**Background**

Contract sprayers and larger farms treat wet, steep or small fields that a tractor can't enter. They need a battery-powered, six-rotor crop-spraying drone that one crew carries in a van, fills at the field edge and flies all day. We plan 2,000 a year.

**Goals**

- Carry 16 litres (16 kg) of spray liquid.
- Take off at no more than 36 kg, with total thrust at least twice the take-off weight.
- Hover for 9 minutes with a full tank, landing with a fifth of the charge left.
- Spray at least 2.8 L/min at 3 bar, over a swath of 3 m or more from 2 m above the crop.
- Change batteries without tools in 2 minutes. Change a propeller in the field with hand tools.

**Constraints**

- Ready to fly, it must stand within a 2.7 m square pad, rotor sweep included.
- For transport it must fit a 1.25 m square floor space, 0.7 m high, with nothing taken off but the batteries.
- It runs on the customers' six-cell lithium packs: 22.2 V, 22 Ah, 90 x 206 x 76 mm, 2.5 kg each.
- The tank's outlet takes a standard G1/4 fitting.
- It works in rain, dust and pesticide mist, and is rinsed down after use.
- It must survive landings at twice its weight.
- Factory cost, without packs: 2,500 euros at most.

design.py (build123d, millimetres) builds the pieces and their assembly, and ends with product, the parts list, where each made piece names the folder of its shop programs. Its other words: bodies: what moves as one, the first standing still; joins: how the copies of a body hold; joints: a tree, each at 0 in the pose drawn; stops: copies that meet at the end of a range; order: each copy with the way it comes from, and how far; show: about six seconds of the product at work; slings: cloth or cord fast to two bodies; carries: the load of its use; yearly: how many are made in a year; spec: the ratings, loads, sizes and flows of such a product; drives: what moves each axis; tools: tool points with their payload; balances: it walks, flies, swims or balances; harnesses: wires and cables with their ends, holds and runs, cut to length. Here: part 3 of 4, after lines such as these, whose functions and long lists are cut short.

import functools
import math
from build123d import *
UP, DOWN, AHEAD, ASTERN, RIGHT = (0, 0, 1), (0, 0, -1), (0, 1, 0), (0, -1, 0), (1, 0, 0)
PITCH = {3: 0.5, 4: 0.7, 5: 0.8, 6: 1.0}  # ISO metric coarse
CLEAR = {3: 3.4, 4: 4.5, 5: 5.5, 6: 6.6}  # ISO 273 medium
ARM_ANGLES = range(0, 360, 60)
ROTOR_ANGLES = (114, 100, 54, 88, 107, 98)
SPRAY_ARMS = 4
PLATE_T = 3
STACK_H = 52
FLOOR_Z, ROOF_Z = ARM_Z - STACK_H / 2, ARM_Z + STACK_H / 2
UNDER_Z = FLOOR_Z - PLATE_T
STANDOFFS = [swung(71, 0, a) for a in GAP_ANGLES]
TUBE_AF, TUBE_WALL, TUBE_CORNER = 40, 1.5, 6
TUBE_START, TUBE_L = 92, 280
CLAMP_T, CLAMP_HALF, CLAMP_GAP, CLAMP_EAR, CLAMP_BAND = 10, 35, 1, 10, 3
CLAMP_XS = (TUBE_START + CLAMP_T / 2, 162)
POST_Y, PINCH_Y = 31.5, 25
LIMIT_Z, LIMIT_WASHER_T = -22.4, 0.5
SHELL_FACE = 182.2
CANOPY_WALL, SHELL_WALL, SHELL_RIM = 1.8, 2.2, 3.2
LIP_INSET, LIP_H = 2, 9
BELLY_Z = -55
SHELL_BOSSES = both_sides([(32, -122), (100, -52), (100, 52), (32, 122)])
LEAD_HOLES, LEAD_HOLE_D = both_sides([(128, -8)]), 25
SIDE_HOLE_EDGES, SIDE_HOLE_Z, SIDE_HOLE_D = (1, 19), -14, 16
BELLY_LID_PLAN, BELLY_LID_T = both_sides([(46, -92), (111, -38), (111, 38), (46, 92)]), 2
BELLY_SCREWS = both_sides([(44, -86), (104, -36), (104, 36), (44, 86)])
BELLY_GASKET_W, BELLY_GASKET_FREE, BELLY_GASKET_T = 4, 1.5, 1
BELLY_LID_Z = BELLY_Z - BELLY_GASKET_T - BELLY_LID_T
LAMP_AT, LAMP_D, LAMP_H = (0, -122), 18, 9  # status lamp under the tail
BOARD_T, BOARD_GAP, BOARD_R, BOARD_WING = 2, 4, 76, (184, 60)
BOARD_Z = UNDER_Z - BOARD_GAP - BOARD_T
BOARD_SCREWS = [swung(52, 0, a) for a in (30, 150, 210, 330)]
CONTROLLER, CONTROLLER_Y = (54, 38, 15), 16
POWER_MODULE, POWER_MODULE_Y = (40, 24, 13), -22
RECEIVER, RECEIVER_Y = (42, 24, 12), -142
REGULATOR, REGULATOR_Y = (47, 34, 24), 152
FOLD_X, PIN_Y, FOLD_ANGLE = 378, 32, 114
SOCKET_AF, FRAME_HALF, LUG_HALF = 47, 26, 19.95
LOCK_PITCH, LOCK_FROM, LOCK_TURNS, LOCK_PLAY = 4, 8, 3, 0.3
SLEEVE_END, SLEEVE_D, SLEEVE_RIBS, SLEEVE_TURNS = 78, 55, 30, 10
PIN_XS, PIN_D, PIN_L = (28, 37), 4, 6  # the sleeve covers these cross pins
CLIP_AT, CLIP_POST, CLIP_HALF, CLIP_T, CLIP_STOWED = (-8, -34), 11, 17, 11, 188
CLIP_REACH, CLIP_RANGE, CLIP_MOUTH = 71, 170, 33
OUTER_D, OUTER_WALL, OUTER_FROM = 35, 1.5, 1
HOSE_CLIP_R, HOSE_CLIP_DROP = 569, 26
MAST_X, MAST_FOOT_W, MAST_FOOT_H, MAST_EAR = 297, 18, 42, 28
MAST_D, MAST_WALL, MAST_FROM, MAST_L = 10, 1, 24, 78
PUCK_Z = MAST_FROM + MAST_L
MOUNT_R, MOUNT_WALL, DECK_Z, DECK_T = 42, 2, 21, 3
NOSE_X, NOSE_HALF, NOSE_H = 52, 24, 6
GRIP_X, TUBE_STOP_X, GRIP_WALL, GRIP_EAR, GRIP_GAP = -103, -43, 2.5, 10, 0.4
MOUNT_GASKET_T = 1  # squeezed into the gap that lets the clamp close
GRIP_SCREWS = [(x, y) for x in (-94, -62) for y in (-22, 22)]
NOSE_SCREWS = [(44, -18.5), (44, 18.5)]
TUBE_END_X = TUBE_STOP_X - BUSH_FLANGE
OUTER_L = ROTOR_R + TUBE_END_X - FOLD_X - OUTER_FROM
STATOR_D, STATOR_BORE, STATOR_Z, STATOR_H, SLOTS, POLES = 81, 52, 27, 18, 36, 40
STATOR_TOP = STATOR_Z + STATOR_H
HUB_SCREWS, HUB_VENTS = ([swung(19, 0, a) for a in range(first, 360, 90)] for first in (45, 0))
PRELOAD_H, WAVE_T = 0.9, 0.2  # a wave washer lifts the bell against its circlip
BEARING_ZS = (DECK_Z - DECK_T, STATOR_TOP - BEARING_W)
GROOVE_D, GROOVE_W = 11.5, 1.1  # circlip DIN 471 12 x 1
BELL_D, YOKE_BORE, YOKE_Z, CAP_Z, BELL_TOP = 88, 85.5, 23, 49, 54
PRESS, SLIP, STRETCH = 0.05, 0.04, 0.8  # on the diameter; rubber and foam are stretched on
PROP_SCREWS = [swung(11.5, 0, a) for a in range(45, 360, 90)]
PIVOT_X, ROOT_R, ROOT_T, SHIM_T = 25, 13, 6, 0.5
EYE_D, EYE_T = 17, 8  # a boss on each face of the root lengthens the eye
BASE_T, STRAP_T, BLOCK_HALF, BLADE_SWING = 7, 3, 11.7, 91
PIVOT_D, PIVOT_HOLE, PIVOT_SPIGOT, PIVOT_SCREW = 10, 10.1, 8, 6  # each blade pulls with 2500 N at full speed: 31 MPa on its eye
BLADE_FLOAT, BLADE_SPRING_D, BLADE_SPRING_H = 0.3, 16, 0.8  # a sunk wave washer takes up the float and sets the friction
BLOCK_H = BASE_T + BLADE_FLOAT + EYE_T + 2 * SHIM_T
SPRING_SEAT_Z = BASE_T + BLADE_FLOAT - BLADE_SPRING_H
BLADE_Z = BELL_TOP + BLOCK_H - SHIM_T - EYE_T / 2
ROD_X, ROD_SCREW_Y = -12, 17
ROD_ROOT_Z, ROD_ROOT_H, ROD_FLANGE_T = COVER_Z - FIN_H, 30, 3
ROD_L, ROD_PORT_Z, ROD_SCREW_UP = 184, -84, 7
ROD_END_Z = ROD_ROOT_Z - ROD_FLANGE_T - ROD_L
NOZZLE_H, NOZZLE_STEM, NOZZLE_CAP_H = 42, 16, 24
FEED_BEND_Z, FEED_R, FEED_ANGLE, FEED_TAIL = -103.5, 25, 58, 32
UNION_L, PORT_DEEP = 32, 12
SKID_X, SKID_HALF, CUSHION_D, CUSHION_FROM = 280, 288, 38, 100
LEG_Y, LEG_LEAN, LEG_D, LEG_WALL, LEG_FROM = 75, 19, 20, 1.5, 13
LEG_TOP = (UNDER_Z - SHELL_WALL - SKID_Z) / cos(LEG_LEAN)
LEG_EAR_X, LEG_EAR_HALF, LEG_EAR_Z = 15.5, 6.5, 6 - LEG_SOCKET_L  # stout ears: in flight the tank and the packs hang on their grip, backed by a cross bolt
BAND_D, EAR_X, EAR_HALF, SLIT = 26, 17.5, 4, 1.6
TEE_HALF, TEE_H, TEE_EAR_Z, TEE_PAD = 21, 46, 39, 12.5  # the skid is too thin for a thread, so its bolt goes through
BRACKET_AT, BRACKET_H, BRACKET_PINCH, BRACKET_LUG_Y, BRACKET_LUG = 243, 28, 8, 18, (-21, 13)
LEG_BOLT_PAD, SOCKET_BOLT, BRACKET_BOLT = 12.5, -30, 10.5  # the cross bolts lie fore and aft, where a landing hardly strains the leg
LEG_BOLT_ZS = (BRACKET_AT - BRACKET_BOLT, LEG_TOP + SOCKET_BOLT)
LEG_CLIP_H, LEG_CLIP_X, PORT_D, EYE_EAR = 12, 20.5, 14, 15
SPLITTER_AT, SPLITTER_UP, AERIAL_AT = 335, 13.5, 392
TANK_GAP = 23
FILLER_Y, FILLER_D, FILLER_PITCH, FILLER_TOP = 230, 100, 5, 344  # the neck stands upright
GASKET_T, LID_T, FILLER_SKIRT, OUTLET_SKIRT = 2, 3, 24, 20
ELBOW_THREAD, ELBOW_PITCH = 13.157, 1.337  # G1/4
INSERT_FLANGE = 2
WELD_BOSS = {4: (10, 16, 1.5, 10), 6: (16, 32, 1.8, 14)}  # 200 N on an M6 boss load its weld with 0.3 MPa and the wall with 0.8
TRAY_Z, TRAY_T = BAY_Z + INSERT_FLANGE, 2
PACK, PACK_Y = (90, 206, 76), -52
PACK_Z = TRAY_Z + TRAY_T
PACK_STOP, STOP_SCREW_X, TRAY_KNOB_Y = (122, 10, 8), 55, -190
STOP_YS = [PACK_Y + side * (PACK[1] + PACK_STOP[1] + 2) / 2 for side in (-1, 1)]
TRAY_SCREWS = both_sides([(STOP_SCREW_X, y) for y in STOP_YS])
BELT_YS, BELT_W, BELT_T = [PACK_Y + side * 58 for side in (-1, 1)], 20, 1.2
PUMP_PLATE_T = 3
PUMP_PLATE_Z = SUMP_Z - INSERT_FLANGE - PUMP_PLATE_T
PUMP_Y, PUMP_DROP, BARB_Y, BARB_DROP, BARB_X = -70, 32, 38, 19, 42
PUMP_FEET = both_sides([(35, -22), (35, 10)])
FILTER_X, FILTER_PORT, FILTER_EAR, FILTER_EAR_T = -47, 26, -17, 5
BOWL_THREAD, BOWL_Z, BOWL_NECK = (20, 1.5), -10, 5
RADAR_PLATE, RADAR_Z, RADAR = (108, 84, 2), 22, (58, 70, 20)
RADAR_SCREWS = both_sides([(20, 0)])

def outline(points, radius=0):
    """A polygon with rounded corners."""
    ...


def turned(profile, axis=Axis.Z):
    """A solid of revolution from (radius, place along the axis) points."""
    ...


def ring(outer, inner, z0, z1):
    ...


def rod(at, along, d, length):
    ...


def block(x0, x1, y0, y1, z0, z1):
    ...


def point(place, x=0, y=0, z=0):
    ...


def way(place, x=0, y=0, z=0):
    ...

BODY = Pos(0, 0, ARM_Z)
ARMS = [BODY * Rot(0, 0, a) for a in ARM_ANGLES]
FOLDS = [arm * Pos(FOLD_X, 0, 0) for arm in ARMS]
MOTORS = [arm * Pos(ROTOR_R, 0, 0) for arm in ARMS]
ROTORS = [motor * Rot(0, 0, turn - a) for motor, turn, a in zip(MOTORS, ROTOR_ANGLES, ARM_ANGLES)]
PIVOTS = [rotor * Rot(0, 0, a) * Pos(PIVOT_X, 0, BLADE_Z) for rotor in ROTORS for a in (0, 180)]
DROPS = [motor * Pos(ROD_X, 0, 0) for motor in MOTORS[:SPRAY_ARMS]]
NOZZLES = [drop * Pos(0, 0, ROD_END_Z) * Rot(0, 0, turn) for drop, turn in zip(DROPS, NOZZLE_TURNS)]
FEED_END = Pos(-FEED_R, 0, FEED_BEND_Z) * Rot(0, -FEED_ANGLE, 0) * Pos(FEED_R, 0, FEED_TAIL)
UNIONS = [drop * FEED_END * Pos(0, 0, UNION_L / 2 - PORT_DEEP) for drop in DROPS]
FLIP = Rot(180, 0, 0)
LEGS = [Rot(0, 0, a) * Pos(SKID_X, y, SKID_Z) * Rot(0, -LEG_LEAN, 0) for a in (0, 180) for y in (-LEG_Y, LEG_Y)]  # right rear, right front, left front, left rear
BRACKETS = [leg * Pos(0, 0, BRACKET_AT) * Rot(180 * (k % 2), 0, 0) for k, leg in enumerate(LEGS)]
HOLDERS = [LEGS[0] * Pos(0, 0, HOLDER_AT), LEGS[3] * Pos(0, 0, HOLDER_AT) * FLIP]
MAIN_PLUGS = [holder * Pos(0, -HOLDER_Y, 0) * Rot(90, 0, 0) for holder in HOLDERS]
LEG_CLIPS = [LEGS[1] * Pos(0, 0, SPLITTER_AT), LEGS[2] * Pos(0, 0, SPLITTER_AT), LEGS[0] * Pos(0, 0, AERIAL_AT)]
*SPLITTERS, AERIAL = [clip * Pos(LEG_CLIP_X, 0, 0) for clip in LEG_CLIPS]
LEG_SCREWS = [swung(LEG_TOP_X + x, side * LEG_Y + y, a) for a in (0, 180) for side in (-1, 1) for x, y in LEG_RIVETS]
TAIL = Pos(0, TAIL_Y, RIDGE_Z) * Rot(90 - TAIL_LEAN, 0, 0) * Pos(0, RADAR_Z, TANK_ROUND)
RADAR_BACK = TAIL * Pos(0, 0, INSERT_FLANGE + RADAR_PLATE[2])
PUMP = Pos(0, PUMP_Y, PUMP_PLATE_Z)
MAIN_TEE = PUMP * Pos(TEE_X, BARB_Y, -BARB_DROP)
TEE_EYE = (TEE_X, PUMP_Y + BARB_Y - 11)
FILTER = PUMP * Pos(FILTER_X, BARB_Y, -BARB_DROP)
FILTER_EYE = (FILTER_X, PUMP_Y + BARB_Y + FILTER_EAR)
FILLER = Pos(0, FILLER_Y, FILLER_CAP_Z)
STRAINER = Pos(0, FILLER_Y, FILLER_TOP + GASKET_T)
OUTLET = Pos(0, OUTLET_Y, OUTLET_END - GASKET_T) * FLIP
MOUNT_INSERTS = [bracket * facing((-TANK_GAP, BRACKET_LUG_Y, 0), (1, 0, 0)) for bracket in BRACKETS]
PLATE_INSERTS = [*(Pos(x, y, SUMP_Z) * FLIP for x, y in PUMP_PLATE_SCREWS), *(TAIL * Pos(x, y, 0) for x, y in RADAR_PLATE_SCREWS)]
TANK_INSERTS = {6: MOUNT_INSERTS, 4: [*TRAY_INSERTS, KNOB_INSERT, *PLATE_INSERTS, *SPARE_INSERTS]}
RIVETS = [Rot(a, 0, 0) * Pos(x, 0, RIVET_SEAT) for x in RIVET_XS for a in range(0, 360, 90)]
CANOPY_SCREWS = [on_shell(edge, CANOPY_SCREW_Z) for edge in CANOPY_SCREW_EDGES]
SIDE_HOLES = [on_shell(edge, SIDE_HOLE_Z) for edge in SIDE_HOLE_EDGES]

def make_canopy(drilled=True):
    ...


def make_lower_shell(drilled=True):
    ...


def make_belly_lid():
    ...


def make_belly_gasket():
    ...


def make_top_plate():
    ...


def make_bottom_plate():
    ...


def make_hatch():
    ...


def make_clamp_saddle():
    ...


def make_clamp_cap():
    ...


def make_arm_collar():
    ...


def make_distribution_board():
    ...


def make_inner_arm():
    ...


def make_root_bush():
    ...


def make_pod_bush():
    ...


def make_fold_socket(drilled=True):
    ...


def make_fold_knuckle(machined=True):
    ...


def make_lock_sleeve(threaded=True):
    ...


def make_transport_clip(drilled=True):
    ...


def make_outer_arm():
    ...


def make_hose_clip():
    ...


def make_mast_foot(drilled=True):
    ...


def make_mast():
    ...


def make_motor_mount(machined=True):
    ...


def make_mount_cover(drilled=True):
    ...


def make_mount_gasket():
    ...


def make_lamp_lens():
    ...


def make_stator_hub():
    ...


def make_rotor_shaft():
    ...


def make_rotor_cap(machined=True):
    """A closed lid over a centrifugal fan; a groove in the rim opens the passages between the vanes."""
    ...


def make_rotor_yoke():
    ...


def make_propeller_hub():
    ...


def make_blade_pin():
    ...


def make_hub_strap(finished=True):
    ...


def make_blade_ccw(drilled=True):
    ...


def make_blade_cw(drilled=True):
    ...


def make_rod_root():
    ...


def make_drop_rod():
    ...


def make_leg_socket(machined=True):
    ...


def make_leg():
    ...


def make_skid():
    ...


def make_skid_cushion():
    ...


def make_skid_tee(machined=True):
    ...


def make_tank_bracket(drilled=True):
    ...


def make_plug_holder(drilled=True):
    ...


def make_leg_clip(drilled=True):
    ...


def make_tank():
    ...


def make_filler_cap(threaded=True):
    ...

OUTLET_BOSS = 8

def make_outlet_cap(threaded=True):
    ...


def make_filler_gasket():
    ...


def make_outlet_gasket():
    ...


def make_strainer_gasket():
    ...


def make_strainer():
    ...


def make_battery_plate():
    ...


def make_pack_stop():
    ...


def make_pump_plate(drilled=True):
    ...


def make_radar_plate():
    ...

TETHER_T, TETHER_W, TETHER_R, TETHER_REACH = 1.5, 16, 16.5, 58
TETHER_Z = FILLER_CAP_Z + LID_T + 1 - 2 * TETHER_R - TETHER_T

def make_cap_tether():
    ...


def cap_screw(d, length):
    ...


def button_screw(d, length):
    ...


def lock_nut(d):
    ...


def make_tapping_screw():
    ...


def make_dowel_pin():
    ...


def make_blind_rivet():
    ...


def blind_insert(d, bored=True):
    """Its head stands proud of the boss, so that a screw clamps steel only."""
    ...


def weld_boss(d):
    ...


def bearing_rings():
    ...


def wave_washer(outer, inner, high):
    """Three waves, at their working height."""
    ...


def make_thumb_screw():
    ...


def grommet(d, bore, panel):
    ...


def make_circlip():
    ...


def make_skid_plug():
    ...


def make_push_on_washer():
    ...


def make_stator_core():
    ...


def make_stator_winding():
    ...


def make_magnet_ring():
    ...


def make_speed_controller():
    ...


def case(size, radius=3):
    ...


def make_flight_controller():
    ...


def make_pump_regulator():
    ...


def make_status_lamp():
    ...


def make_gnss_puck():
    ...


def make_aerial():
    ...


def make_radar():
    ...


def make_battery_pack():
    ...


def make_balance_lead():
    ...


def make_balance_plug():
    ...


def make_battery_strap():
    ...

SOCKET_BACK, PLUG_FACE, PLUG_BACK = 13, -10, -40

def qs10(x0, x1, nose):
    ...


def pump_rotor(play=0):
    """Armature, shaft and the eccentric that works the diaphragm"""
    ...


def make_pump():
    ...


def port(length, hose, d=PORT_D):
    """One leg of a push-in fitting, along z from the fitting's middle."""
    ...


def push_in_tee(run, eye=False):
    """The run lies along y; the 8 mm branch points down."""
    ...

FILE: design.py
def make_line_filter():
    """The filter's head: a push-in inlet ahead, a socket for the pump's inlet barb on the right."""
    socket = -FILTER_X - 29
    with BuildPart() as head:
        add(turned([(0, BOWL_Z), (12, BOWL_Z), (12, 9), (9, 12), (9, BARB_DROP), (0, BARB_DROP)]))
        add([Rot(-90, 0, 0) * port(FILTER_PORT, 8), rod((0, 0, 0), RIGHT, 12, socket),
             block(-4.5, 4.5, FILTER_EAR - 4.5, 0, BARB_DROP - FILTER_EAR_T, BARB_DROP)])
        add([rod((0, FILTER_PORT, 0), ASTERN, 8, PORT_DEEP), rod((0, 0, 0), AHEAD, 6, FILTER_PORT), rod((0, 0, 0), RIGHT, 7.2 - PRESS, socket),
             rod((0, 0, 5), DOWN, 9, 15), rod((0, 0, BOWL_Z), UP, BOWL_THREAD[0], BOWL_NECK + 0.5),
             rod((0, FILTER_EAR, BARB_DROP), DOWN, CLEAR[3], FILTER_EAR_T)], mode=Mode.SUBTRACT)
    return head.part


def make_filter_bowl():
    """It unscrews downward with the screen in it"""
    with BuildPart() as bowl:
        add(turned([(0, -46), (8, -46), (10.5, -43), (11, -18), (12, -18), (12, BOWL_Z), (8.5, BOWL_Z), (8, -42), (0, -42)]))
        add(ring(BOWL_THREAD[0], 17, BOWL_Z, BOWL_Z + BOWL_NECK))
        with PolarLocations(12, 12):
            add(block(-1, 1, -1, 1, -18, -11))
    return bowl.part


def make_hose_union():
    with BuildPart() as union:
        add(port(UNION_L / 2, 6, 13))
        add([rod((0, 0, 0), UP, 4, UNION_L), rod((0, 0, UNION_L / 2), DOWN, 6, PORT_DEEP)], mode=Mode.SUBTRACT)
        mirror(about=Plane.XY)
    return union.part


ELBOW_H, ELBOW_REACH = 15.5, 23.5


def make_outlet_elbow():
    with BuildPart() as elbow:
        with BuildSketch():
            RegularPolygon(8, 6, major_radius=False)
        extrude(amount=5.5)
        add([rod((0, 0, 0), DOWN, ELBOW_THREAD, 7), turned([(0, 5.5), (7.5, 5.5), (7.5, ELBOW_H + 6), (6, ELBOW_H + 7.5), (0, ELBOW_H + 7.5)]),
             Pos(0, 0, ELBOW_H) * Rot(0, -90, 0) * port(ELBOW_REACH, 8)])
        add([rod((0, 0, -7), UP, 7, ELBOW_H + 11), rod((0, 0, ELBOW_H), (-1, 0, 0), 6, ELBOW_REACH),
             rod((-ELBOW_REACH, 0, ELBOW_H), (1, 0, 0), 8, PORT_DEEP)], mode=Mode.SUBTRACT)
    return elbow.part


def make_feed_hose():
    start = ROD_END_Z + NOZZLE_STEM - PORT_DEEP / 2
    with BuildPart() as hose:
        with BuildLine() as path:
            riser = Line((0, 0, start), (0, 0, FEED_BEND_Z))
            bend = TangentArc(riser @ 1, point(FEED_END, z=-FEED_TAIL), tangent=UP)
            Line(bend @ 1, point(FEED_END))
        with BuildSketch(Plane.XY.offset(start)):
            Circle(3)
            Circle(2, mode=Mode.SUBTRACT)
        sweep(path=path.line)
    return hose.part


def make_nozzle_body():
    stem, valve_z = LEG_D / 2 - LEG_WALL - 0.05, -22
    with BuildPart() as body:
        add(turned([(0, NOZZLE_STEM), (stem - 0.6, NOZZLE_STEM), (stem, NOZZLE_STEM - 1), (stem, 0), (11.5, 0), (11.5, -32), (9, -35),
                    (9, -NOZZLE_H - 8), (0, -NOZZLE_H - 8)]))
        with Locations(Pos(0, 0, valve_z) * Rot(0, -90, 0)):  # diaphragm drip stop
            add(turned([(0, 0), (9, 0), (9, 11), (17, 15), (17, 28), (12, 31), (8, 31), (8, 38), (0, 38)]))
        add([Pos(0, 0, valve_z) * Rot(45 * k, 0, 0) * block(-27, -16, -2, 2, 16, 19) for k in range(8)])
        add([rod((0, 0, NOZZLE_STEM), DOWN, 4, 80), rod((0, 0, NOZZLE_STEM), DOWN, 6, PORT_DEEP / 2),
             rod((stem, 0, ROD_SCREW_UP), (-1, 0, 0), 3, 5.5)], mode=Mode.SUBTRACT)
    return body.part


def make_nozzle_cap():
    with BuildPart() as cap:
        add(turned([(9, 0), (13, 0), (13, -14), (8, -18), (6, -18), (5, -NOZZLE_CAP_H), (0.6, -NOZZLE_CAP_H), (0.6, 3 - NOZZLE_CAP_H),
                    (2, 5 - NOZZLE_CAP_H), (2, -8), (9, -8)]))
        with PolarLocations(14.5, 4, start_angle=45):  # bayonet wings
            add(block(-3, 3.5, -3, 3, -13, -3))
        extrude(Plane.YZ * outline([(-1.2, -NOZZLE_CAP_H), (1.2, -NOZZLE_CAP_H), (0, 2 - NOZZLE_CAP_H)]), amount=8, both=True, mode=Mode.SUBTRACT)  # flat fan slot
    return cap.part


# Places of the copies

CLAMPS = [arm * Pos(x, 0, 0) for arm in ARMS for x in CLAMP_XS]
CLIPS = [fold * Pos(*CLIP_AT) * Rot(0, 0, CLIP_STOWED) for fold in FOLDS]
MAST = ARMS[0] * Pos(MAST_X, 0, 0)
LEG_SOCKETS = [leg * Pos(0, 0, LEG_TOP) for leg in LEGS]
SKIDS = [leg * Pos(0, LEG_Y, 0) for leg in LEGS[::2]]
SKID_ENDS = [skid * Rot(a, 0, 0) for skid in SKIDS for a in (90, -90)]
PACKS = [Pos(side * PACK[0] / 2, PACK_Y, PACK_Z) for side in (1, -1)]
BALANCE_LEADS = [pack * Pos(x, -PACK[1] / 2, z) * Rot(0, 40, 0) for pack, x, z in zip(PACKS, (-34, -18), (58, 38))]
SOCKET_PINCHES = [socket * Pos(LEG_EAR_X, 0, LEG_EAR_Z) * Rot(90, 0, 0) for socket in LEG_SOCKETS]
LEG_BOLTS = [leg * Pos(0, 0, z) * Rot(90 - 180 * (k % 2), 0, 0) for k, leg in enumerate(LEGS) for z in LEG_BOLT_ZS]  # heads outward
PINCHES = [place * Rot(0, 0, turn) * Pos(EAR_X, 0, z) * Rot(90, 0, 0) for places, turns, zs in (
    (LEGS, (90, 270), (TEE_EAR_Z,)), (BRACKETS, (0,), (-BRACKET_PINCH, BRACKET_PINCH)), (HOLDERS + LEG_CLIPS, (90,), (0,)))
    for place in places for turn in turns for z in zs]
PINCHES += [*(clip * Pos(LEG_CLIP_X, -EYE_EAR, 0) * Rot(0, 90, 0) for clip in LEG_CLIPS), MAST * Pos(0, 0, -MAST_EAR) * Rot(90, 0, 0)]
PINCH_GRIPS = (PINCHES, EAR_HALF), (SOCKET_PINCHES, LEG_EAR_HALF)
LIMITS = [arm * Pos(TUBE_START, 0, LIMIT_Z) * Rot(0, -90, 0) for arm in ARMS]
TEE_SPACER = BARB_DROP - 5

if __name__ == "__main__":
    saddle, clamp_cap, collar, inner_arm, outer_arm = make_clamp_saddle(), make_clamp_cap(), make_arm_collar(), make_inner_arm(), make_outer_arm()
    fold_socket, knuckle, sleeve, transport_clip, hose_clip = make_fold_socket(), make_fold_knuckle(), make_lock_sleeve(), make_transport_clip(), make_hose_clip()
    mount, cover, lens, controller, stator_hub = make_motor_mount(), make_mount_cover(), make_lamp_lens(), make_speed_controller(), make_stator_hub()
    core, winding, magnets, shaft, rotor_cap, yoke, circlip = make_stator_core(), make_stator_winding(), make_magnet_ring(), make_rotor_shaft(), make_rotor_cap(), make_rotor_yoke(), make_circlip()
    mount_gasket, hub, hub_strap, blade_ccw, blade_cw = make_mount_gasket(), make_propeller_hub(), make_hub_strap(), make_blade_ccw(), make_blade_cw()
    rod_root, drop_rod, feed_hose, union, nozzle, nozzle_cap = make_rod_root(), make_drop_rod(), make_feed_hose(), make_hose_union(), make_nozzle_body(), make_nozzle_cap()
    leg_socket, leg, skid, cushion, skid_tee, skid_plug = make_leg_socket(), make_leg(), make_skid(), make_skid_cushion(), make_skid_tee(), make_skid_plug()
    bracket, holder, leg_clip, pack, strap, balance_lead = make_tank_bracket(), make_plug_holder(), make_leg_clip(), make_battery_pack(), make_battery_strap(), make_balance_lead()
    limit_washer, (inner_ring, outer_ring), shim = ring(7, 3.2, 0, LIMIT_WASHER_T), bearing_rings(), ring(22, PIVOT_D + 0.2, 0, SHIM_T)
    standoff, spacer, shell_insert, tapping, pin, rivet = ring(6, 3, 0, STACK_H), ring(6, 3.2, 0, BOARD_GAP), ring(4, 3, -3, 0), make_tapping_screw(), make_dowel_pin(), make_blind_rivet()
    lead_grommet, side_grommet, splitter = grommet(LEAD_HOLE_D, 16, SHELL_WALL), grommet(SIDE_HOLE_D, 8, SHELL_RIM), push_in_tee(6)
    main_socket, pack_plug, balance_plug = qs10(PLUG_FACE, SOCKET_BACK, Mode.SUBTRACT), qs10(PLUG_BACK, PLUG_FACE, Mode.ADD), make_balance_plug()
    root_bush, pod_bush, blade_pin, pack_stop = make_root_bush(), make_pod_bush(), make_blade_pin(), make_pack_stop()
    boss_m4, boss_m6, insert_m4, insert_m6 = weld_boss(4), weld_boss(6), blind_insert(4), blind_insert(6)
    bearing_spring, blade_spring = wave_washer(15.6, 12.8, PRELOAD_H), wave_washer(BLADE_SPRING_D, PIVOT_D + 0.2, BLADE_SPRING_H)
    assembly = Compound(children=[
        Pos(0, 0, UNDER_Z) * make_bottom_plate(),  # Bottom plate-1
        Pos(0, 0, ROOF_Z) * make_top_plate(),  # Top plate-1
        Pos(0, 0, ROOF_Z) * make_hatch(),  # Hatch-1
        BODY * make_canopy(),  # Canopy-1
        BODY * make_lower_shell(),  # Lower shell-1
        *[BODY * place * Pos(0, 0, -LIP_INSET - 0.2) * shell_insert for place in CANOPY_SCREWS],  # Shell insert
        *[BODY * place * Pos(0, 0, -0.07) * button_screw(3, 8) for place in CANOPY_SCREWS],  # Canopy screw
        *[Pos(x, y, FLOOR_Z) * tapping for x, y in SHELL_BOSSES],  # Shell screw
        BODY * Pos(0, 0, BELLY_LID_Z) * make_belly_lid(),  # Belly lid-1
        BODY * Pos(0, 0, BELLY_LID_Z + BELLY_LID_T + BELLY_GASKET_FREE) * make_belly_gasket(),  # Belly gasket-1
        *[BODY * Pos(x, y, BELLY_LID_Z) * FLIP * tapping for x, y in BELLY_SCREWS],  # Belly screw
        *[BODY * Pos(x, y, BELLY_Z) * FLIP * lead_grommet for x, y in LEAD_HOLES],  # Lead grommet
        *[BODY * place * Pos(0, 0, -0.4) * side_grommet for place in SIDE_HOLES],  # Side grommet
        *[place * saddle for place in CLAMPS],  # Clamp saddle
        *[place * clamp_cap for place in CLAMPS],  # Clamp cap
        *[place * Pos(0, y, -STACK_H / 2 - PLATE_T) * FLIP * cap_screw(3, 8) for place in CLAMPS for y in (-POST_Y, POST_Y)],  # Saddle screw
        *[place * Pos(0, y, CLAMP_EAR) * cap_screw(3, 16) for place in CLAMPS for y in (-PINCH_Y, PINCH_Y)],  # Clamp screw
        *[place * Pos(0, y, STACK_H / 2 + PLATE_T) * cap_screw(3, 8) for place in CLAMPS for y in (-POST_Y, POST_Y)],  # Top plate screw
        *[place * Pos(0, 0, TUBE_AF / 2 + CLAMP_BAND) * cap_screw(3, 10) for place in CLAMPS[::2]],  # Retaining screw
        *[place * limit_washer for place in LIMITS],  # Limit washer
        *[place * Pos(0, 0, LIMIT_WASHER_T) * button_screw(3, 6) for place in LIMITS],  # Limit screw
        *[Pos(x, y, FLOOR_Z) * standoff for x, y in STANDOFFS],  # Hatch standoff
        *[Pos(x, y, UNDER_Z) * FLIP * button_screw(3, 10) for x, y in STANDOFFS],  # Standoff screw
        *[Pos(x, y, ROOF_Z + PLATE_T) * button_screw(3, 10) for x, y in STANDOFFS],  # Hatch screw
        Pos(0, 0, BOARD_Z) * make_distribution_board(),  # Distribution board-1
        *[Pos(x, y, BOARD_Z + BOARD_T) * spacer for x, y in BOARD_SCREWS],  # Board spacer
        *[Pos(x, y, FLOOR_Z) * cap_screw(3, 14) for x, y in BOARD_SCREWS],  # Board screw
        *[Pos(x, y, BOARD_Z) * FLIP * lock_nut(3) for x, y in BOARD_SCREWS],  # Board nut
        Pos(0, CONTROLLER_Y, FLOOR_Z) * make_flight_controller(),  # Flight controller-1
        Pos(0, POWER_MODULE_Y, FLOOR_Z) * case(POWER_MODULE),  # Power module-1
        Pos(0, RECEIVER_Y, FLOOR_Z) * case(RECEIVER),  # Receiver-1
        Pos(0, REGULATOR_Y, FLOOR_Z) * make_pump_regulator(),  # Pump regulator-1
        BODY * Pos(*LAMP_AT, BELLY_Z) * make_status_lamp(),  # Status lamp-1
        *[arm * Pos(SHELL_FACE, 0, 0) * collar for arm in ARMS],  # Arm collar
        *[arm * Pos(TUBE_START, 0, 0) * inner_arm for arm in ARMS],  # Inner arm

        *[arm * Pos(TUBE_START, 0, 0) * root_bush for arm in ARMS],  # Root bush
        *[fold * fold_socket for fold in FOLDS],  # Fold socket
        *[fold * place * rivet for fold in FOLDS for place in RIVETS],  # Socket rivet
        *[fold * knuckle for fold in FOLDS],  # Fold knuckle
        *[fold * Pos(0, PIN_Y, FRAME_HALF) * cap_screw(5, 60) for fold in FOLDS],  # Hinge bolt
        *[fold * Pos(0, PIN_Y, -FRAME_HALF) * FLIP * lock_nut(5) for fold in FOLDS],  # Hinge nut
        *[fold * sleeve for fold in FOLDS],  # Lock sleeve
        *[place * transport_clip for place in CLIPS],  # Transport clip
        *[place * Pos(0, 0, CLIP_HALF) * cap_screw(4, 40) for place in CLIPS],  # Clip screw
        *[place * Pos(0, 0, -CLIP_HALF) * FLIP * lock_nut(4) for place in CLIPS],  # Clip nut
        *[fold * Pos(OUTER_FROM, 0, 0) * outer_arm for fold in FOLDS],  # Outer arm
        *[motor * Pos(TUBE_END_X, 0, 0) * pod_bush for motor in MOTORS],  # Pod bush
        *[fold * Pos(x, OUTER_D / 2 - OUTER_WALL - 0.4, 0) * Rot(-90, 0, 0) * pin for fold in FOLDS for x in PIN_XS],  # Knuckle pin
        *[arm * Pos(HOSE_CLIP_R, 0, 0) * hose_clip for arm in ARMS[:SPRAY_ARMS]],  # Hose clip
        MAST * make_mast_foot(),  # Mast foot-1
        MAST * Pos(0, 0, MAST_FROM) * make_mast(),  # Mast-1
        MAST * Pos(0, 0, PUCK_Z) * make_gnss_puck(),  # GNSS puck-1
        *[motor * mount for motor in MOTORS],  # Motor mount
        *[motor * cover for motor in MOTORS],  # Mount cover
        *[motor * Pos(x, y, GRIP_EAR) * cap_screw(3, 16) for motor in MOTORS for x, y in GRIP_SCREWS],  # Mount screw
        *[motor * Pos(x, y, NOSE_H) * cap_screw(3, 12) for motor in MOTORS for x, y in NOSE_SCREWS],  # Cover screw
        *[motor * Pos(NOSE_X, 0, -GRIP_GAP) * FLIP * lens for motor in MOTORS],  # Lamp lens
        *[motor * Pos(0, 0, MOUNT_GASKET_T / 2) * mount_gasket for motor in MOTORS],  # Mount gasket
        *[motor * controller for motor in MOTORS],  # Speed controller
        *[motor * stator_hub for motor in MOTORS],  # Stator hub
        *[motor * Pos(x, y, DECK_Z - DECK_T) * FLIP * cap_screw(4, 10) for motor in MOTORS for x, y in HUB_SCREWS],  # Stator screw
        *[motor * core for motor in MOTORS],  # Stator core
        *[motor * winding for motor in MOTORS],  # Stator winding
        *[motor * Pos(0, 0, z) * outer_ring for motor in MOTORS for z in BEARING_ZS],  # Bearing outer ring
        *[rotor * Pos(0, 0, z) * inner_ring for rotor in ROTORS for z in BEARING_ZS],  # Bearing inner ring
        *[rotor * Pos(0, 0, STATOR_TOP) * bearing_spring for rotor in ROTORS],  # Bearing spring
        *[rotor * shaft for rotor in ROTORS],  # Rotor shaft
        *[rotor * Pos(0, 0, BEARING_ZS[0] - GROOVE_W + 0.05) * circlip for rotor in ROTORS],  # Circlip
        *[rotor * rotor_cap for rotor in ROTORS],  # Rotor cap
        *[rotor * yoke for rotor in ROTORS],  # Rotor yoke
        *[rotor * magnets for rotor in ROTORS],  # Magnet ring
        *[rotor * Pos(0, 0, BELL_TOP) * hub for rotor in ROTORS],  # Propeller hub
        *[rotor * Pos(0, 0, BELL_TOP + BLOCK_H) * hub_strap for rotor in ROTORS],  # Hub strap
        *[rotor * Pos(x, y, BELL_TOP + BLOCK_H + STRAP_T) * cap_screw(3, 25) for rotor in ROTORS for x, y in PROP_SCREWS],  # Hub screw
        *[pivot * Pos(0, 0, BELL_TOP - BLADE_Z) * blade_pin for pivot in PIVOTS],  # Blade pin
        *[pivot * Pos(0, 0, BELL_TOP - BLADE_Z + SPRING_SEAT_Z) * blade_spring for pivot in PIVOTS],  # Blade spring
        *[pivot * blade_ccw for k, pivot in enumerate(PIVOTS) if k % 4 > 1],  # Blade CCW
        *[pivot * blade_cw for k, pivot in enumerate(PIVOTS) if k % 4 < 2],  # Blade CW
        *[pivot * Pos(0, 0, z) * shim for pivot in PIVOTS for z in (-EYE_T / 2 - SHIM_T, EYE_T / 2)],  # Blade washer
        *[pivot * Pos(0, 0, EYE_T / 2 + SHIM_T + STRAP_T) * button_screw(PIVOT_SCREW, 10) for pivot in PIVOTS],  # Blade bolt
        *[drop * Pos(0, 0, ROD_ROOT_Z) * rod_root for drop in DROPS],  # Rod root
        *[drop * Pos(0, y, ROD_ROOT_Z - ROD_FLANGE_T) * FLIP * cap_screw(3, 8) for drop in DROPS for y in (-ROD_SCREW_Y, ROD_SCREW_Y)],  # Rod screw
        *[drop * Pos(0, 0, ROD_END_Z) * drop_rod for drop in DROPS],  # Drop rod
        *[drop * feed_hose for drop in DROPS],  # Feed hose
        *[place * union for place in UNIONS],  # Hose union
        *[place * nozzle for place in NOZZLES],  # Nozzle body
        *[place * Pos(0, 0, -NOZZLE_H) * nozzle_cap for place in NOZZLES],  # Nozzle cap
        *[place * Pos(LEG_D / 2, 0, ROD_SCREW_UP) * Rot(0, 90, 0) * cap_screw(3, 6) for place in NOZZLES],  # Nozzle screw
        *[place * leg_socket for place in LEG_SOCKETS],  # Leg socket
        *[Pos(x, y, FLOOR_Z) * cap_screw(3, 10) for x, y in LEG_SCREWS],  # Leg socket screw
        *[place * Pos(0, 0, LEG_FROM) * leg for place in LEGS],  # Leg
        *[place * skid_tee for place in LEGS],  # Skid tee
        *[place * Pos(TEE_PAD, 0, 0) * Rot(0, 90, 0) * cap_screw(3, 30) for place in LEGS],  # Skid screw
        *[place * Pos(-TEE_PAD, 0, 0) * Rot(0, -90, 0) * lock_nut(3) for place in LEGS],  # Skid nut
        *[place * skid for place in SKIDS],  # Skid
        *[place * Pos(0, 0, CUSHION_FROM) * cushion for place in SKID_ENDS],  # Skid cushion
        *[place * Pos(0, 0, SKID_HALF) * skid_plug for place in SKID_ENDS],  # Skid plug
        *[place * bracket for place in BRACKETS],  # Tank bracket
        *[place * holder for place in HOLDERS],  # Plug holder
        *[place * leg_clip for place in LEG_CLIPS],  # Leg clip
        *[place * Pos(0, 0, EAR_HALF - 0.03) * cap_screw(3, 14) for place in PINCHES],  # Pinch screw
        *[place * Pos(0, 0, LEG_EAR_HALF - 0.03) * cap_screw(3, 20) for place in SOCKET_PINCHES],  # Long pinch screw
        *[place * FLIP * Pos(0, 0, half - 0.03) * lock_nut(3) for places, half in PINCH_GRIPS for place in places],  # Pinch nut
        *[place * Pos(0, 0, LEG_BOLT_PAD) * cap_screw(3, 30) for place in LEG_BOLTS],  # Leg bolt
        *[place * FLIP * Pos(0, 0, LEG_BOLT_PAD) * lock_nut(3) for place in LEG_BOLTS],  # Leg nut
        *[place * main_socket for place in MAIN_PLUGS],  # Main socket
        *[place * Pos(0, 0, SPLITTER_UP) * splitter for place in SPLITTERS],  # Reducing tee
        AERIAL * make_aerial(),  # Aerial-1
        Location() * make_tank(),  # Tank-1
        *[place * boss_m6 for place in MOUNT_INSERTS],  # Mount boss
        *[place * boss_m4 for place in TANK_INSERTS[4]],  # Tank boss
        *[place * insert_m6 for place in MOUNT_INSERTS],  # Mount insert
        *[place * insert_m4 for place in TANK_INSERTS[4]],  # Tank insert
        *[place * Pos(0, 0, TANK_GAP + BRACKET_LUG[1]) * cap_screw(6, 45) for place in MOUNT_INSERTS],  # Tank screw
        *[place * Pos(0, 0, INSERT_FLANGE + (PUMP_PLATE_T, RADAR_PLATE[2])[k // 4]) * button_screw(4, 10) for k, place in enumerate(PLATE_INSERTS)],  # Insert screw
        STRAINER * make_strainer(),  # Strainer-1
        STRAINER * make_strainer_gasket(),  # Strainer gasket-1
        FILLER * make_filler_gasket(),  # Filler gasket-1
        FILLER * make_filler_cap(),  # Filler cap-1
        Pos(0, FILLER_Y, TETHER_Z) * make_cap_tether(),  # Cap tether-1
        FILLER * Pos(0, 0, LID_T + TETHER_T + 1.4) * make_push_on_washer(),  # Tether washer-1
        OUTLET * make_outlet_gasket(),  # Outlet gasket-1
        OUTLET * make_outlet_cap(),  # Outlet cap-1
        OUTLET * Pos(0, 0, OUTLET_BOSS) * make_outlet_elbow(),  # Outlet elbow-1
        Pos(0, 0, PUMP_PLATE_Z) * make_pump_plate(),  # Pump plate-1
        PUMP * make_pump(),  # Pump-1
        PUMP * pump_rotor(),  # Pump rotor-1
        *[PUMP * Pos(x, y, -5) * FLIP * cap_screw(3, 8) for x, y in PUMP_FEET],  # Pump screw
        FILTER * make_line_filter(),  # Line filter-1
        FILTER * make_filter_bowl(),  # Filter bowl-1
        Pos(*FILTER_EYE, PUMP_PLATE_Z - FILTER_EAR_T) * FLIP * cap_screw(3, 8),  # Filter screw-1
        MAIN_TEE * Rot(90, 0, 0) * Rot(0, 0, 90) * push_in_tee(8, eye=True),  # Equal tee-1
        Pos(*TEE_EYE, PUMP_PLATE_Z) * ring(6, 3.2, -TEE_SPACER, 0),  # Tee spacer-1
        Pos(*TEE_EYE, PUMP_PLATE_Z - BARB_DROP - 5) * FLIP * cap_screw(3, 30),  # Tee screw-1
        TAIL * Pos(0, 0, INSERT_FLANGE) * make_radar_plate(),  # Radar plate-1
        RADAR_BACK * make_radar(),  # Radar-1
        *[TAIL * Pos(x, y, INSERT_FLANGE) * FLIP * button_screw(3, 8) for x, y in RADAR_SCREWS],  # Radar screw
        Pos(0, 0, TRAY_Z) * make_battery_plate(),  # Battery plate-1
        *[Pos(0, y, PACK_Z + PACK_STOP[2] / 2) * pack_stop for y in STOP_YS],  # Pack stop
        *[Pos(x, y, PACK_Z + PACK_STOP[2]) * button_screw(4, 16) for x, y in TRAY_SCREWS],  # Tray screw
        Pos(0, TRAY_KNOB_Y, PACK_Z) * make_thumb_screw(),  # Tray knob-1
        *[place * pack for place in PACKS],  # Battery pack
        *[place * balance_lead for place in BALANCE_LEADS],  # Balance lead
        *[place * balance_plug for place in BALANCE_LEADS],  # Balance plug
        *[place * pack_plug for place in MAIN_PLUGS],  # Pack plug
        *[Pos(0, y, PACK_Z) * strap for y in BELT_YS],  # Battery strap
    ])


# The product

def made(material, finish, **more):
    return dict(material=material, finish=finish, **more)


def bought(name, finish, grams, material=None, **more):
    return dict(bought=name, finish=finish, grams=grams, **({"material": material} if material else {}), **more)


def thread(male, d, pitch, start, end):
    return {"male": male, "d": d, "pitch": pitch, "from": start, "to": end}


CARBON = "phenolic laminate"
NYLON = "PA6-GF30"
ALLOY, CAST = "aluminium 6061-T6", "aluminium A380"
BLACK, WEAVE, BLUE, DARK, RUBBER = "#1c1d20 plastic", "#26282b plastic", "#1f5fb8 paint", "#1b1c1f paint", "black rubber"
MILKY, ANODISED = "#dcdee0 plastic", "#1b1c1f anodised"
STATOR = "wound stator 8118 for a brushless outrunner motor, 115 rpm/V, 50 V 3000 W"  # 5 N m take 60 A and lose 4.8 V, which leaves 4550 rpm
PUMP_UNIT = "diaphragm pump with motor, 12 V 60 W, 3.2 L/min at 3.5 bar, 5 L/min open"  # four nozzles take 3.2 L/min at 3 bar
FILTER_UNIT = "pump inlet filter, 50 mesh stainless screen in a screw-off bowl, 8 mm push-in inlet, O-ring socket outlet"
NOZZLE = "spray nozzle 110-02 flat fan, with drip stop, 50 mesh tip screen and bayonet cap"
BOSS_UNITS = {d: f"blind spin-weld boss for polyethylene tanks, with stainless M{d} insert" for d in WELD_BOSS}
PACK_UNIT = "LiPo battery pack 6S 22.2 V 22 Ah 25C with balance lead"

MADE = {
    **{name: made(CARBON, WEAVE) for name in ("Bottom plate", "Top plate", "Hatch", "Belly lid", "Outer arm", "Leg", "Drop rod", "Mast",
                                              "Battery plate", "Radar plate")},
    **{name: made(NYLON, BLACK) for name in ("Fold socket", "Fold knuckle", "Lock sleeve", "Transport clip", "Mast foot", "Rod root", "Skid tee",
                                             "Tank bracket", "Plug holder", "Leg clip")},
    **{name: made(NYLON, "#303236 plastic") for name in ("Blade CCW", "Blade CW")},
    **{name: made(ALLOY, ANODISED) for name in ("Clamp saddle", "Clamp cap", "Inner arm", "Skid", "Stator hub", "Propeller hub",
                                                "Hub strap", "Pump plate")},
    **{name: made(CAST, DARK) for name in ("Motor mount", "Mount cover", "Rotor cap", "Leg socket")},
    **{name: made("ABS", BLUE) for name in ("Canopy", "Lower shell")},
    **{name: made("rubber EPDM", RUBBER) for name in ("Arm collar", "Hose clip", "Root bush", "Pod bush")},
    **{name: made("foam", "white rubber") for name in ("Filler gasket", "Strainer gasket")},
    "Outlet gasket": made("silicone", "white rubber"),
    "Belly gasket": made("foam", RUBBER),
    "Blade pin": made("stainless steel 303", "stainless steel"),
    "Pack stop": made("acetal (POM)", BLACK),
    "Mount gasket": made("silicone", RUBBER),
    "Distribution board": made("FR4", "black plastic"),
    "Lamp lens": made("PC", "clear"),
    "Rotor shaft": made("stainless steel 420", "stainless steel"),
    "Rotor yoke": made("mild steel S235", DARK),
    "Skid cushion": made("foam", "#2b2c2f rubber"),
    "Tank": made("HDPE", MILKY),
    "Filler cap": made("PP", BLACK),
    "Outlet cap": made("PP", MILKY),
    "Strainer": made("PP", "white plastic"),
    "Cap tether": made("PP", BLACK, flexible=True),
}
PATCHED_SCREWS = {
    "ISO4762 M3x6": ["Nozzle screw"], "ISO4762 M3x8": ["Saddle screw", "Top plate screw", "Rod screw", "Pump screw", "Filter screw"],
    "ISO4762 M3x10": ["Retaining screw", "Leg socket screw"], "ISO4762 M3x12": ["Cover screw"], "ISO4762 M3x16": ["Clamp screw", "Mount screw"],
    "ISO4762 M3x25": ["Hub screw"], "ISO4762 M3x30": ["Tee screw"],
    "ISO4762 M4x10": ["Stator screw"], "ISO7380 M3x6": ["Limit screw"],
    "ISO7380 M3x8": ["Canopy screw", "Radar screw"], "ISO7380 M3x10": ["Standoff screw", "Hatch screw"], "ISO7380 M4x10": ["Insert screw"],
    "ISO7380 M4x16": ["Tray screw"], "ISO7380 M6x10": ["Blade bolt"], "ISO4762 M6x45": ["Tank screw"],
}
BOLTS_AND_LOCK_NUTS = {
    "ISO4762 M3x14": ["Board screw", "Pinch screw"], "ISO4762 M3x20": ["Long pinch screw"], "ISO4762 M3x30": ["Skid screw", "Leg bolt"],
    "ISO10511 M3": ["Board nut", "Pinch nut", "Skid nut", "Leg nut"],
    "ISO4762 M4x40": ["Clip screw"], "ISO10511 M4": ["Clip nut"], "ISO4762 M5x60": ["Hinge bolt"], "ISO7040 M5": ["Hinge nut"],
}
STANDARD = {
    **{f"{size} stainless with locking patch": names for size, names in PATCHED_SCREWS.items()},
    **{f"{size} stainless": names for size, names in BOLTS_AND_LOCK_NUTS.items()},
    "TAPPING 2.9x9.5": ["Shell screw", "Belly screw"], "INSERT M3x3": ["Shell insert"],
    "ISO7089 M3": ["Limit washer"], "ISO2338 4x6": ["Knuckle pin"],  # both stainless
    "BEARING 6901": ["Bearing outer ring", "Bearing inner ring"],  # sealed on both sides, clearance C3
}
UNITS = {
    "Hatch standoff": bought("round aluminium standoff M3 x 52, tapped through", DARK, 3, ALLOY,
                             threads=[thread(False, 3, PITCH[3], (0, 0, 0), (0, 0, STACK_H))]),
    "Board spacer": bought("nylon spacer 6 x 3.2 x 4", BLACK, 0.1, "PA6"),
    "Tee spacer": bought("aluminium spacer 6 x 3.2 x 14", "aluminium", 0.8, ALLOY),
    "Lead grommet": bought("push-in rubber grommet for a 25 mm hole, 25 x 16, 2 mm panel", RUBBER, 3, "rubber"),
    "Side grommet": bought("push-in rubber grommet for a 16 mm hole, 16 x 8, 3 mm panel", RUBBER, 1.5, "rubber"),
    "Circlip": bought("shaft circlip DIN 471 12 x 1, groove 11.5 x 1.1", "blackened steel", 0.5, "spring steel", flexible=True),
    "Blade washer": bought("PTFE propeller shim 22 x 10.2 x 0.5", "white plastic", 0.3, "PTFE"),
    "Blade spring": bought("wave spring washer 10 x 16 x 0.2, for 10 mm shaft, 30 N", "bright steel", 0.2, "spring steel", flexible=True),
    "Bearing spring": bought("wave spring washer 15.6 x 12.8 x 0.2, 20 N", "bright steel", 0.1, "spring steel", flexible=True),
    "Tray knob": bought("knurled thumb screw DIN 464 M4 x 10, stainless", "stainless steel", 8, "stainless steel 303",
                        threads=[thread(True, 4, PITCH[4], (0, 0, 0), (0, 0, -10))]),
    "Skid plug": bought("ribbed tube end plug for tube dia. 20 x 1-2", BLACK, 1.5, "HDPE"),
    "Tether washer": bought("toothed push-on washer for a 14 mm shaft", "blackened steel", 1.2, "stainless steel 304", flexible=True),
    "Socket rivet": bought("blind rivet 3.2 x 10, dome, black aluminium, grip 5 to 7", ANODISED, 0.5, "aluminium AlMg3.5", set=True),
    **{f"{name} boss": bought(BOSS_UNITS[d], MILKY, grams, "HDPE") for name, d, grams in (("Tank", 4, 0.7), ("Mount", 6, 3))},
    **{f"{name} insert": bought(BOSS_UNITS[d], "stainless steel", grams, "stainless steel 304",
                                threads=[thread(False, d, PITCH[d], (0, 0, INSERT_FLANGE), (0, 0, 2.5 - WELD_BOSS[d][3]))])
       for name, d, grams in (("Tank", 4, 1.6), ("Mount", 6, 4.7))},
    "Flight controller": bought("flight controller for spraying drones, with gyroscopes, accelerometers, barometer and current-limited ports, 5 V 3 W",
                                "#5b5f66 paint", 60),
    "Power module": bought("power module 11-60 V to 5 V 3 A, with voltage sensing and fuse", DARK, 30),
    "Receiver": bought("radio receiver 2.4 GHz, S.BUS, 5 V 0.7 W", BLACK, 17),
    "Pump regulator": bought("pump regulator 15-60 V to 12 V 6 A, pulse input, dry-tank output, short-circuit proof", BLACK, 72),
    "Status lamp": bought("status lamp, three-colour LED, 5 V 0.5 W", "white plastic", 10),
    "GNSS puck": bought("GNSS receiver with compass, CAN, 5 V 0.6 W", "white plastic", 45),
    "Aerial": bought("dipole aerial 2.4 GHz with coaxial lead", BLACK, 14),
    "Radar": bought("radar sensor 24 GHz, CAN, 5 V 1.5 W", BLACK, 85,
                    threads=[thread(False, 3, PITCH[3], (x, y, 0), (x, y, 8)) for x, y in RADAR_SCREWS]),
    "Speed controller": bought("potted field-oriented speed controller 12S 80 A, sensorless, opto-isolated input, with navigation LEDs",
                               "#33363b plastic", 90),
    "Stator core": bought(STATOR, "steel", 200, "electrical steel M270-35A"),
    "Stator winding": bought(STATOR, "copper", 105, "copper"),
    "Magnet ring": bought("rotor magnet ring for a brushless outrunner motor 8118, 40 poles, N42SH", "nickel", 50),
    "Pump": bought(PUMP_UNIT, BLACK, 390),
    "Pump rotor": bought(PUMP_UNIT, "steel", 170),
    "Line filter": bought(FILTER_UNIT, BLACK, 16, "PP", threads=[thread(False, *BOWL_THREAD, (0, 0, BOWL_Z), (0, 0, BOWL_Z + BOWL_NECK + 0.5))]),
    "Filter bowl": bought(FILTER_UNIT, "#4a4c50 plastic", 10, "PP",
                          threads=[thread(True, *BOWL_THREAD, (0, 0, BOWL_Z), (0, 0, BOWL_Z + BOWL_NECK))]),
    "Nozzle body": bought(NOZZLE, BLACK, 32, "acetal (POM)",
                          threads=[thread(False, 3, PITCH[3], (LEG_D / 2 - LEG_WALL, 0, ROD_SCREW_UP), (3, 0, ROD_SCREW_UP))]),
    "Nozzle cap": bought(NOZZLE, "#12946a plastic", 8, "acetal (POM)"),
    "Feed hose": bought("polyurethane hose 6 x 4", "clear", 3, "TPU", tube=6, flexible=True),
    "Hose union": bought("push-in straight union, 6 mm hose, 10 bar", BLACK, 5, "acetal (POM)"),
    "Reducing tee": bought("push-in reducing tee, 8 to 6 mm hose, 10 bar", BLACK, 11, "acetal (POM)"),
    "Equal tee": bought("push-in equal tee, 8 mm hose, 10 bar", BLACK, 12, "acetal (POM)"),
    "Outlet elbow": bought("push-in elbow G1/4 with sealing ring, 8 mm hose, 10 bar", BLACK, 14, "acetal (POM)",
                           threads=[thread(True, ELBOW_THREAD, ELBOW_PITCH, (0, 0, 0), (0, 0, -7))]),
    "Battery pack": bought(PACK_UNIT, "#141416 plastic", 2490),
    "Balance lead": bought(PACK_UNIT, "#5a1a18 plastic", 5),
    "Balance plug": bought(PACK_UNIT, "white plastic", 2),
    "Main socket": bought("QS10 two-pole cable socket, 10 mm contacts for AWG4, 180 A, 400 A peak", "#e8a81c plastic", 28),
    "Pack plug": bought("QS10 two-pole anti-spark plug, 10 mm contacts for AWG4, 180 A, 400 A peak", "#e8a81c plastic", 32),
    "Battery strap": bought("hook-and-loop strap 20 x 600", "black fabric", 12, "fabric", flexible=True),
}


def of(name, k=0, each=1):
    """The copies of a piece that belong to the k-th of several like sub-assemblies."""
    return [f"{name}-{k * each + i + 1}" for i in range(each)]


def one(k, *names):
    return [f"{name}-{k + 1}" for name in names]


def blade(k, i):
    return of("Blade CCW" if k % 2 else "Blade CW", k // 2, 2)[i]


def put(copies, origin=None, travel=30, **more):
    return {"put": [copies] if isinstance(copies, str) else copies, **({"from": origin, "travel": travel} if origin else {}), **more}


def group(name, steps, *way_in, **more):
    return [{"group": name, "steps": steps}, put("@" + name, *way_in, **more)]


def screwed(place, pitch, travel):
    """A way in that ends by screwing home along the place's z."""
    return dict(path=[way(place, z=5 * pitch), way(place, z=travel)], lead=pitch, at=point(place))


def each_along(name, places, first=0, travel=30):
    return [put(f"{name}-{first + k + 1}", way(place, z=1), travel) for k, place in enumerate(places)]


def pinch(*numbers):
    return [put(f"{name}-{k + 1}", way(PINCHES[k], z=side), travel) for k in numbers
            for name, side, travel in (("Pinch screw", 1, 15), ("Pinch nut", -1, 8))]


def leg_bolt(k):
    return [put(f"{name}-{k + 1}", way(LEG_BOLTS[k], z=side), travel) for name, side, travel in (("Leg bolt", 1, 35), ("Leg nut", -1, 10))]


def hinge(name, on, at, axis=UP, **more):
    return {"name": name, "type": "hinge", "on": on, "moves": name, "at": at, "axis": axis, **more}


SIX = range(len(ARMS))
BLADES_TOGETHER = 84
PARKED = {f"rotor {k + 1}": (a + 90 - turn) % 360 for k, (a, turn) in enumerate(zip(ARM_ANGLES, ROTOR_ANGLES))}
BLADES_IN = {f"blade {k + 1}{letter}": side * BLADES_TOGETHER for k in SIX for letter, side in (("a", 1), ("b", -1))}
UNLOCKED = {f"sleeve {k + 1}": 360 * SLEEVE_TURNS for k in SIX}
FOLDED = {f"fold {k + 1}": FOLD_ANGLE for k in SIX}

bodies, joins, joints, stops, drives = {"frame": ["Bottom plate-1"]}, [], [], [], []
for k in SIX:
    n, ahead = k + 1, (k + 1) % 6 + 1
    bodies[f"fold {n}"] = [*one(k, "Fold knuckle", "Outer arm", "Motor mount", "Mount cover", "Mount gasket", "Lamp lens", "Speed controller",
                                "Stator hub", "Stator core", "Stator winding", "Pod bush"),
                           *of("Knuckle pin", k, 2), *of("Mount screw", k, 4), *of("Cover screw", k, 2), *of("Stator screw", k, 4),
                           *of("Bearing outer ring", k, 2)]
    bodies[f"sleeve {n}"] = one(k, "Lock sleeve")
    bodies[f"clip {n}"] = one(k, "Transport clip")
    bodies[f"rotor {n}"] = [*one(k, "Rotor shaft", "Circlip", "Rotor cap", "Rotor yoke", "Magnet ring", "Propeller hub", "Hub strap", "Bearing spring"),
                            *of("Bearing inner ring", k, 2), *of("Hub screw", k, 4), *of("Blade washer", k, 4), *of("Blade bolt", k, 2),
                            *of("Blade pin", k, 2), *of("Blade spring", k, 2)]
    ready = {name: value for name, value in {**PARKED, **BLADES_IN, **UNLOCKED}.items() if int(name.split()[1][0]) in (n, ahead, ahead % 6 + 1)}
    joints += [hinge(f"fold {n}", "frame", point(FOLDS[k], y=PIN_Y), range=[0, FOLD_ANGLE], after={**ready, f"fold {ahead}": 90}),
               {"name": f"sleeve {n}", "type": "screw", "on": f"fold {n}", "moves": f"sleeve {n}", "at": point(FOLDS[k], LOCK_FROM),
                "axis": way(FOLDS[k], 1), "pitch": LOCK_PITCH,
                "range": [0, 360 * SLEEVE_TURNS], "comes_out": True},  # it leaves its thread after four turns and then slides
               hinge(f"clip {n}", "frame", point(CLIPS[k]), range=[0, CLIP_RANGE], holds_by=one(k, "Transport clip", "Fold socket")),
               hinge(f"rotor {n}", f"fold {n}", point(MOTORS[k], z=STATOR_Z))]
    stops.append({"joint": f"fold {n}", "at": FOLD_ANGLE, "between": one(k, "Fold knuckle", "Fold socket")})
    for i, letter in enumerate("ab"):
        bodies[f"blade {n}{letter}"] = [blade(k, i)]
        joints.append(hinge(f"blade {n}{letter}", f"rotor {n}", point(PIVOTS[2 * k + i]), range=[-BLADE_SWING, BLADE_SWING],
                            holds_by=[of("Blade washer", k, 4)[2 * i + 1], blade(k, i)]))
    drives.append({"joint": f"rotor {n}", "by": one(k, "Stator core", "Magnet ring"), "rated": 2.4, "peak": 5, "speed": 27000, "brake": False})
    joins += [[*one(k, a, b), how] for a, b, how in (
        ("Arm collar", "Inner arm", "press"), ("Inner arm", "Fold socket", "glue"), ("Outer arm", "Fold knuckle", "glue"),
        ("Motor mount", "Outer arm", "clamp"), ("Stator core", "Stator hub", "glue"), ("Magnet ring", "Rotor yoke", "glue"),
        ("Speed controller", "Mount cover", "glue"),  # bedded in heat-conducting potting compound
        ("Rotor yoke", "Rotor cap", "press"),  # with retaining compound
        ("Rotor shaft", "Rotor cap", "press"), ("Circlip", "Rotor shaft", "snap"),
        ("Root bush", "Inner arm", "press"), ("Pod bush", "Outer arm", "press"))]
    joins += [[copy, f"{host}-{n}", how]
              for name, host, how in (("Clamp cap", "Inner arm", "clamp"), ("Knuckle pin", "Fold knuckle", "glue"),
                                      ("Bearing outer ring", "Stator hub", "press"), ("Blade pin", "Propeller hub", "press"))
              for copy in of(name, k, 2)]
    joins.append([f"Shell insert-{n}", "Lower shell-1", "press"])  # knurled, and set hot
for k in range(SPRAY_ARMS):
    bodies[f"fold {k + 1}"] += [*one(k, "Hose clip", "Rod root", "Drop rod", "Feed hose", "Hose union", "Nozzle body", "Nozzle cap", "Nozzle screw"),
                                *of("Rod screw", k, 2)]
    joins += [[*one(k, "Hose clip", "Outer arm"), "press"], [*one(k, "Drop rod", "Rod root"), "glue"]]
    joins += [[*one(k, "Feed hose", name), "press"] for name in ("Nozzle body", "Hose union")]  # push-in collets with O-rings
for k in range(len(LEGS)):
    joins += [[*one(k, name, "Leg"), "clamp"]
              for name in ("Leg socket", "Skid tee", "Tank bracket")] + [[f"{name}-{k + 1}", f"Skid-{k // 2 + 1}", "press"]
                                                                         for name in ("Skid cushion", "Skid plug")]
ON_LEGS = [["Plug holder-1", "Leg clip-3"], ["Leg clip-1"], ["Leg clip-2"], ["Plug holder-2"]]
joins += [[copy, f"Leg-{k + 1}", "clamp"] for k, copies in enumerate(ON_LEGS) for copy in copies]
for k in range(2):
    joins += [[*one(k, a, b), how] for a, b, how in (
        ("Main socket", "Plug holder", "glue"), ("Leg clip", "Reducing tee", "clamp"), ("Balance plug", "Balance lead", "crimp"),
        ("Pack plug", "Main socket", "press"),  # held by its sprung contacts, and pulled by hand
        ("Balance lead", "Battery pack", "glue"))]  # soldered to the cells under the wrapping
    joins += [[f"Battery strap-{k + 1}", copy, "tie"] for copy in of("Battery pack", 0, 2)]  # hook and loop
joins += [[copy, "Bottom plate-1", "glue"] for copy in one(0, "Flight controller", "Power module", "Receiver", "Pump regulator")]  # foam adhesive pads
BOSSES = [(one(k, f"{name} boss", f"{name} insert"), place) for name, d in (("Mount", 6), ("Tank", 4)) for k, place in enumerate(TANK_INSERTS[d])]
joins += [[unit[0], "Tank-1", "weld"] for unit, place in BOSSES]
joins += [["Belly gasket-1", "Belly lid-1", "glue"], ["Line filter-1", "Pump-1", "press"]]
joins += [["Status lamp-1", "Lower shell-1", "glue"], ["Leg clip-3", "Aerial-1", "clamp"], ["Mast foot-1", "Inner arm-1", "clamp"],
          ["Mast-1", "Mast foot-1", "glue"], ["Mast-1", "GNSS puck-1", "glue"]]
joins += [[f"{name} gasket-1", f"{name} cap-1", "press"] for name in ("Filler", "Outlet")]
joins += [["Strainer gasket-1", "Strainer-1", "press"], ["Tether washer-1", "Filler cap-1", "press"]]
bodies.update({"pump": ["Pump rotor-1"], "filler": ["Filler cap-1", "Filler gasket-1", "Tether washer-1"]})
joints += [hinge("pump", "frame", point(PUMP, z=-PUMP_DROP), (0, 1, 0)),
           {"name": "filler", "type": "screw", "on": "frame", "moves": "filler", "at": point(FILLER), "axis": UP, "pitch": FILLER_PITCH,
            "range": [0, 1800], "comes_out": True}]  # it lifts off after three turns
drives.append({"joint": "pump", "by": ["Pump-1", "Pump rotor-1"], "rated": 0.13, "peak": 0.16, "speed": 18000, "brake": False})


def motor_steps(k):
    rings = list(zip(of("Bearing outer ring", k, 2), of("Bearing inner ring", k, 2)))
    stator = [put(one(k, "Stator hub")), put(list(rings[0]), DOWN, 10), put(list(rings[1]), UP, 10), put(one(k, "Stator core", "Stator winding"), UP)]
    bell = [put(one(k, "Rotor cap")), put(one(k, "Rotor shaft"), UP, 45), put(one(k, "Rotor yoke"), DOWN, 40), put(one(k, "Magnet ring"), DOWN, 40)]
    # The finished bell is spun and balanced with epoxy putty inside the yoke's skirt
    return [put(one(k, "Motor mount")), *group(f"stator {k + 1}", stator, UP, 20), put(of("Stator screw", k, 4), DOWN),
            put(one(k, "Bearing spring"), UP), *group(f"bell {k + 1}", bell, UP, 45), put(one(k, "Circlip"), DOWN, 25)]


def arm_steps(k):
    out, aside, n = way(ARMS[k], 1), way(ARMS[k], y=1), k + 1
    outer = [put(one(k, "Fold knuckle")), put(one(k, "Outer arm"), out, 80), put(of("Knuckle pin", k, 2), aside)]
    tray = [put(one(k, "Mount cover")), put(one(k, "Speed controller"), UP), put(one(k, "Lamp lens"), UP), put(one(k, "Mount gasket"), UP)]
    mast = [put("Mast foot-1", out, 90), *pinch(len(PINCHES) - 1), put("Mast-1", UP), put("GNSS puck-1", UP)] if k == 0 else []
    return [put(one(k, "Inner arm")), put(one(k, "Arm collar"), way(ARMS[k], -1), 105), *mast, put(one(k, "Fold socket"), out, 70),
            *(put(of("Socket rivet", k, 8)[i::4], way(ARMS[k] * RIVETS[i], z=1), 12) for i in range(4)),
            *group(f"outer arm {n}", outer, out, 60), put(one(k, "Hinge bolt"), UP, 70), put(one(k, "Hinge nut"), DOWN, 15),
            put(one(k, "Lock sleeve"), **screwed(FOLDS[k] * Rot(0, 90, 0), LOCK_PITCH, OUTER_L)),
            put(one(k, "Transport clip"), way(ARMS[k], y=-1)), put(one(k, "Clip screw"), UP, 55), put(one(k, "Clip nut"), DOWN, 15),
            *([put(one(k, "Hose clip"), out, 220)] if k < SPRAY_ARMS else []), put(one(k, "Pod bush"), out, 15),
            put(one(k, "Root bush"), way(ARMS[k], -1), 15), *group(f"motor {n}", motor_steps(k), UP, 30),
            *group(f"controller {n}", tray, DOWN, 30), put(of("Cover screw", k, 2), UP, 60), put(of("Mount screw", k, 4), UP)]  # crosswise, to 1 N m


def gear_steps(side):
    legs = (2 * side, 2 * side + 1)
    steps = [put(one(side, "Skid"))]
    for k in legs:
        tip, up = way(SKID_ENDS[k], z=1), way(LEGS[k], z=1)
        steps += [put(one(k, "Skid tee"), tip, 250), put(one(k, "Skid screw"), way(LEGS[k], 1), 35), put(one(k, "Skid nut"), way(LEGS[k], -1), 10),
                  put(one(k, "Skid cushion"), tip, 200), put(one(k, "Skid plug"), tip, 20),
                  put(one(k, "Leg"), up, 40), *pinch(2 * k, 1 + 2 * k), put(one(k, "Tank bracket"), up, 220), *pinch(8 + 2 * k, 9 + 2 * k),
                  *leg_bolt(2 * k),
                  *(put(copy, up, 120) for copy in ON_LEGS[k])]
    steps += [put(one(side, "Reducing tee"), way(SPLITTERS[side], z=1), 25), *([put("Aerial-1", way(AERIAL, z=-1), 20)] if side == 0 else [])]
    return steps + pinch(*((16, 18, 20, 21, 23), (17, 19, 22))[side])


def propeller_steps(k):
    """The two blades are paired on a moment scale and the propeller is balanced by sanding the heavier tip"""
    washers = of("Blade washer", k, 4)
    return [put(one(k, "Propeller hub")), put(of("Blade pin", k, 2), DOWN), put(of("Blade spring", k, 2), UP),
            put(washers[::2], UP), put([blade(k, 0), blade(k, 1)], UP), put(washers[1::2], UP),
            put(one(k, "Hub strap"), UP), put(of("Blade bolt", k, 2), UP)]


def drop_steps(k):
    return [put(one(k, "Drop rod")), put(one(k, "Rod root"), UP), put(one(k, "Feed hose"), in_place="threaded"),
            put(one(k, "Nozzle body", "Nozzle cap"), DOWN),
            put(one(k, "Nozzle screw"), way(NOZZLES[k], 1)), put(one(k, "Hose union"), way(UNIONS[k], z=1), 15)]


shell_steps = [put("Lower shell-1"), *each_along("Shell insert", CANOPY_SCREWS, travel=10), put(of("Lead grommet", 0, 2), DOWN, 10),
               *each_along("Side grommet", SIDE_HOLES, travel=10), put("Status lamp-1", UP, 70)]
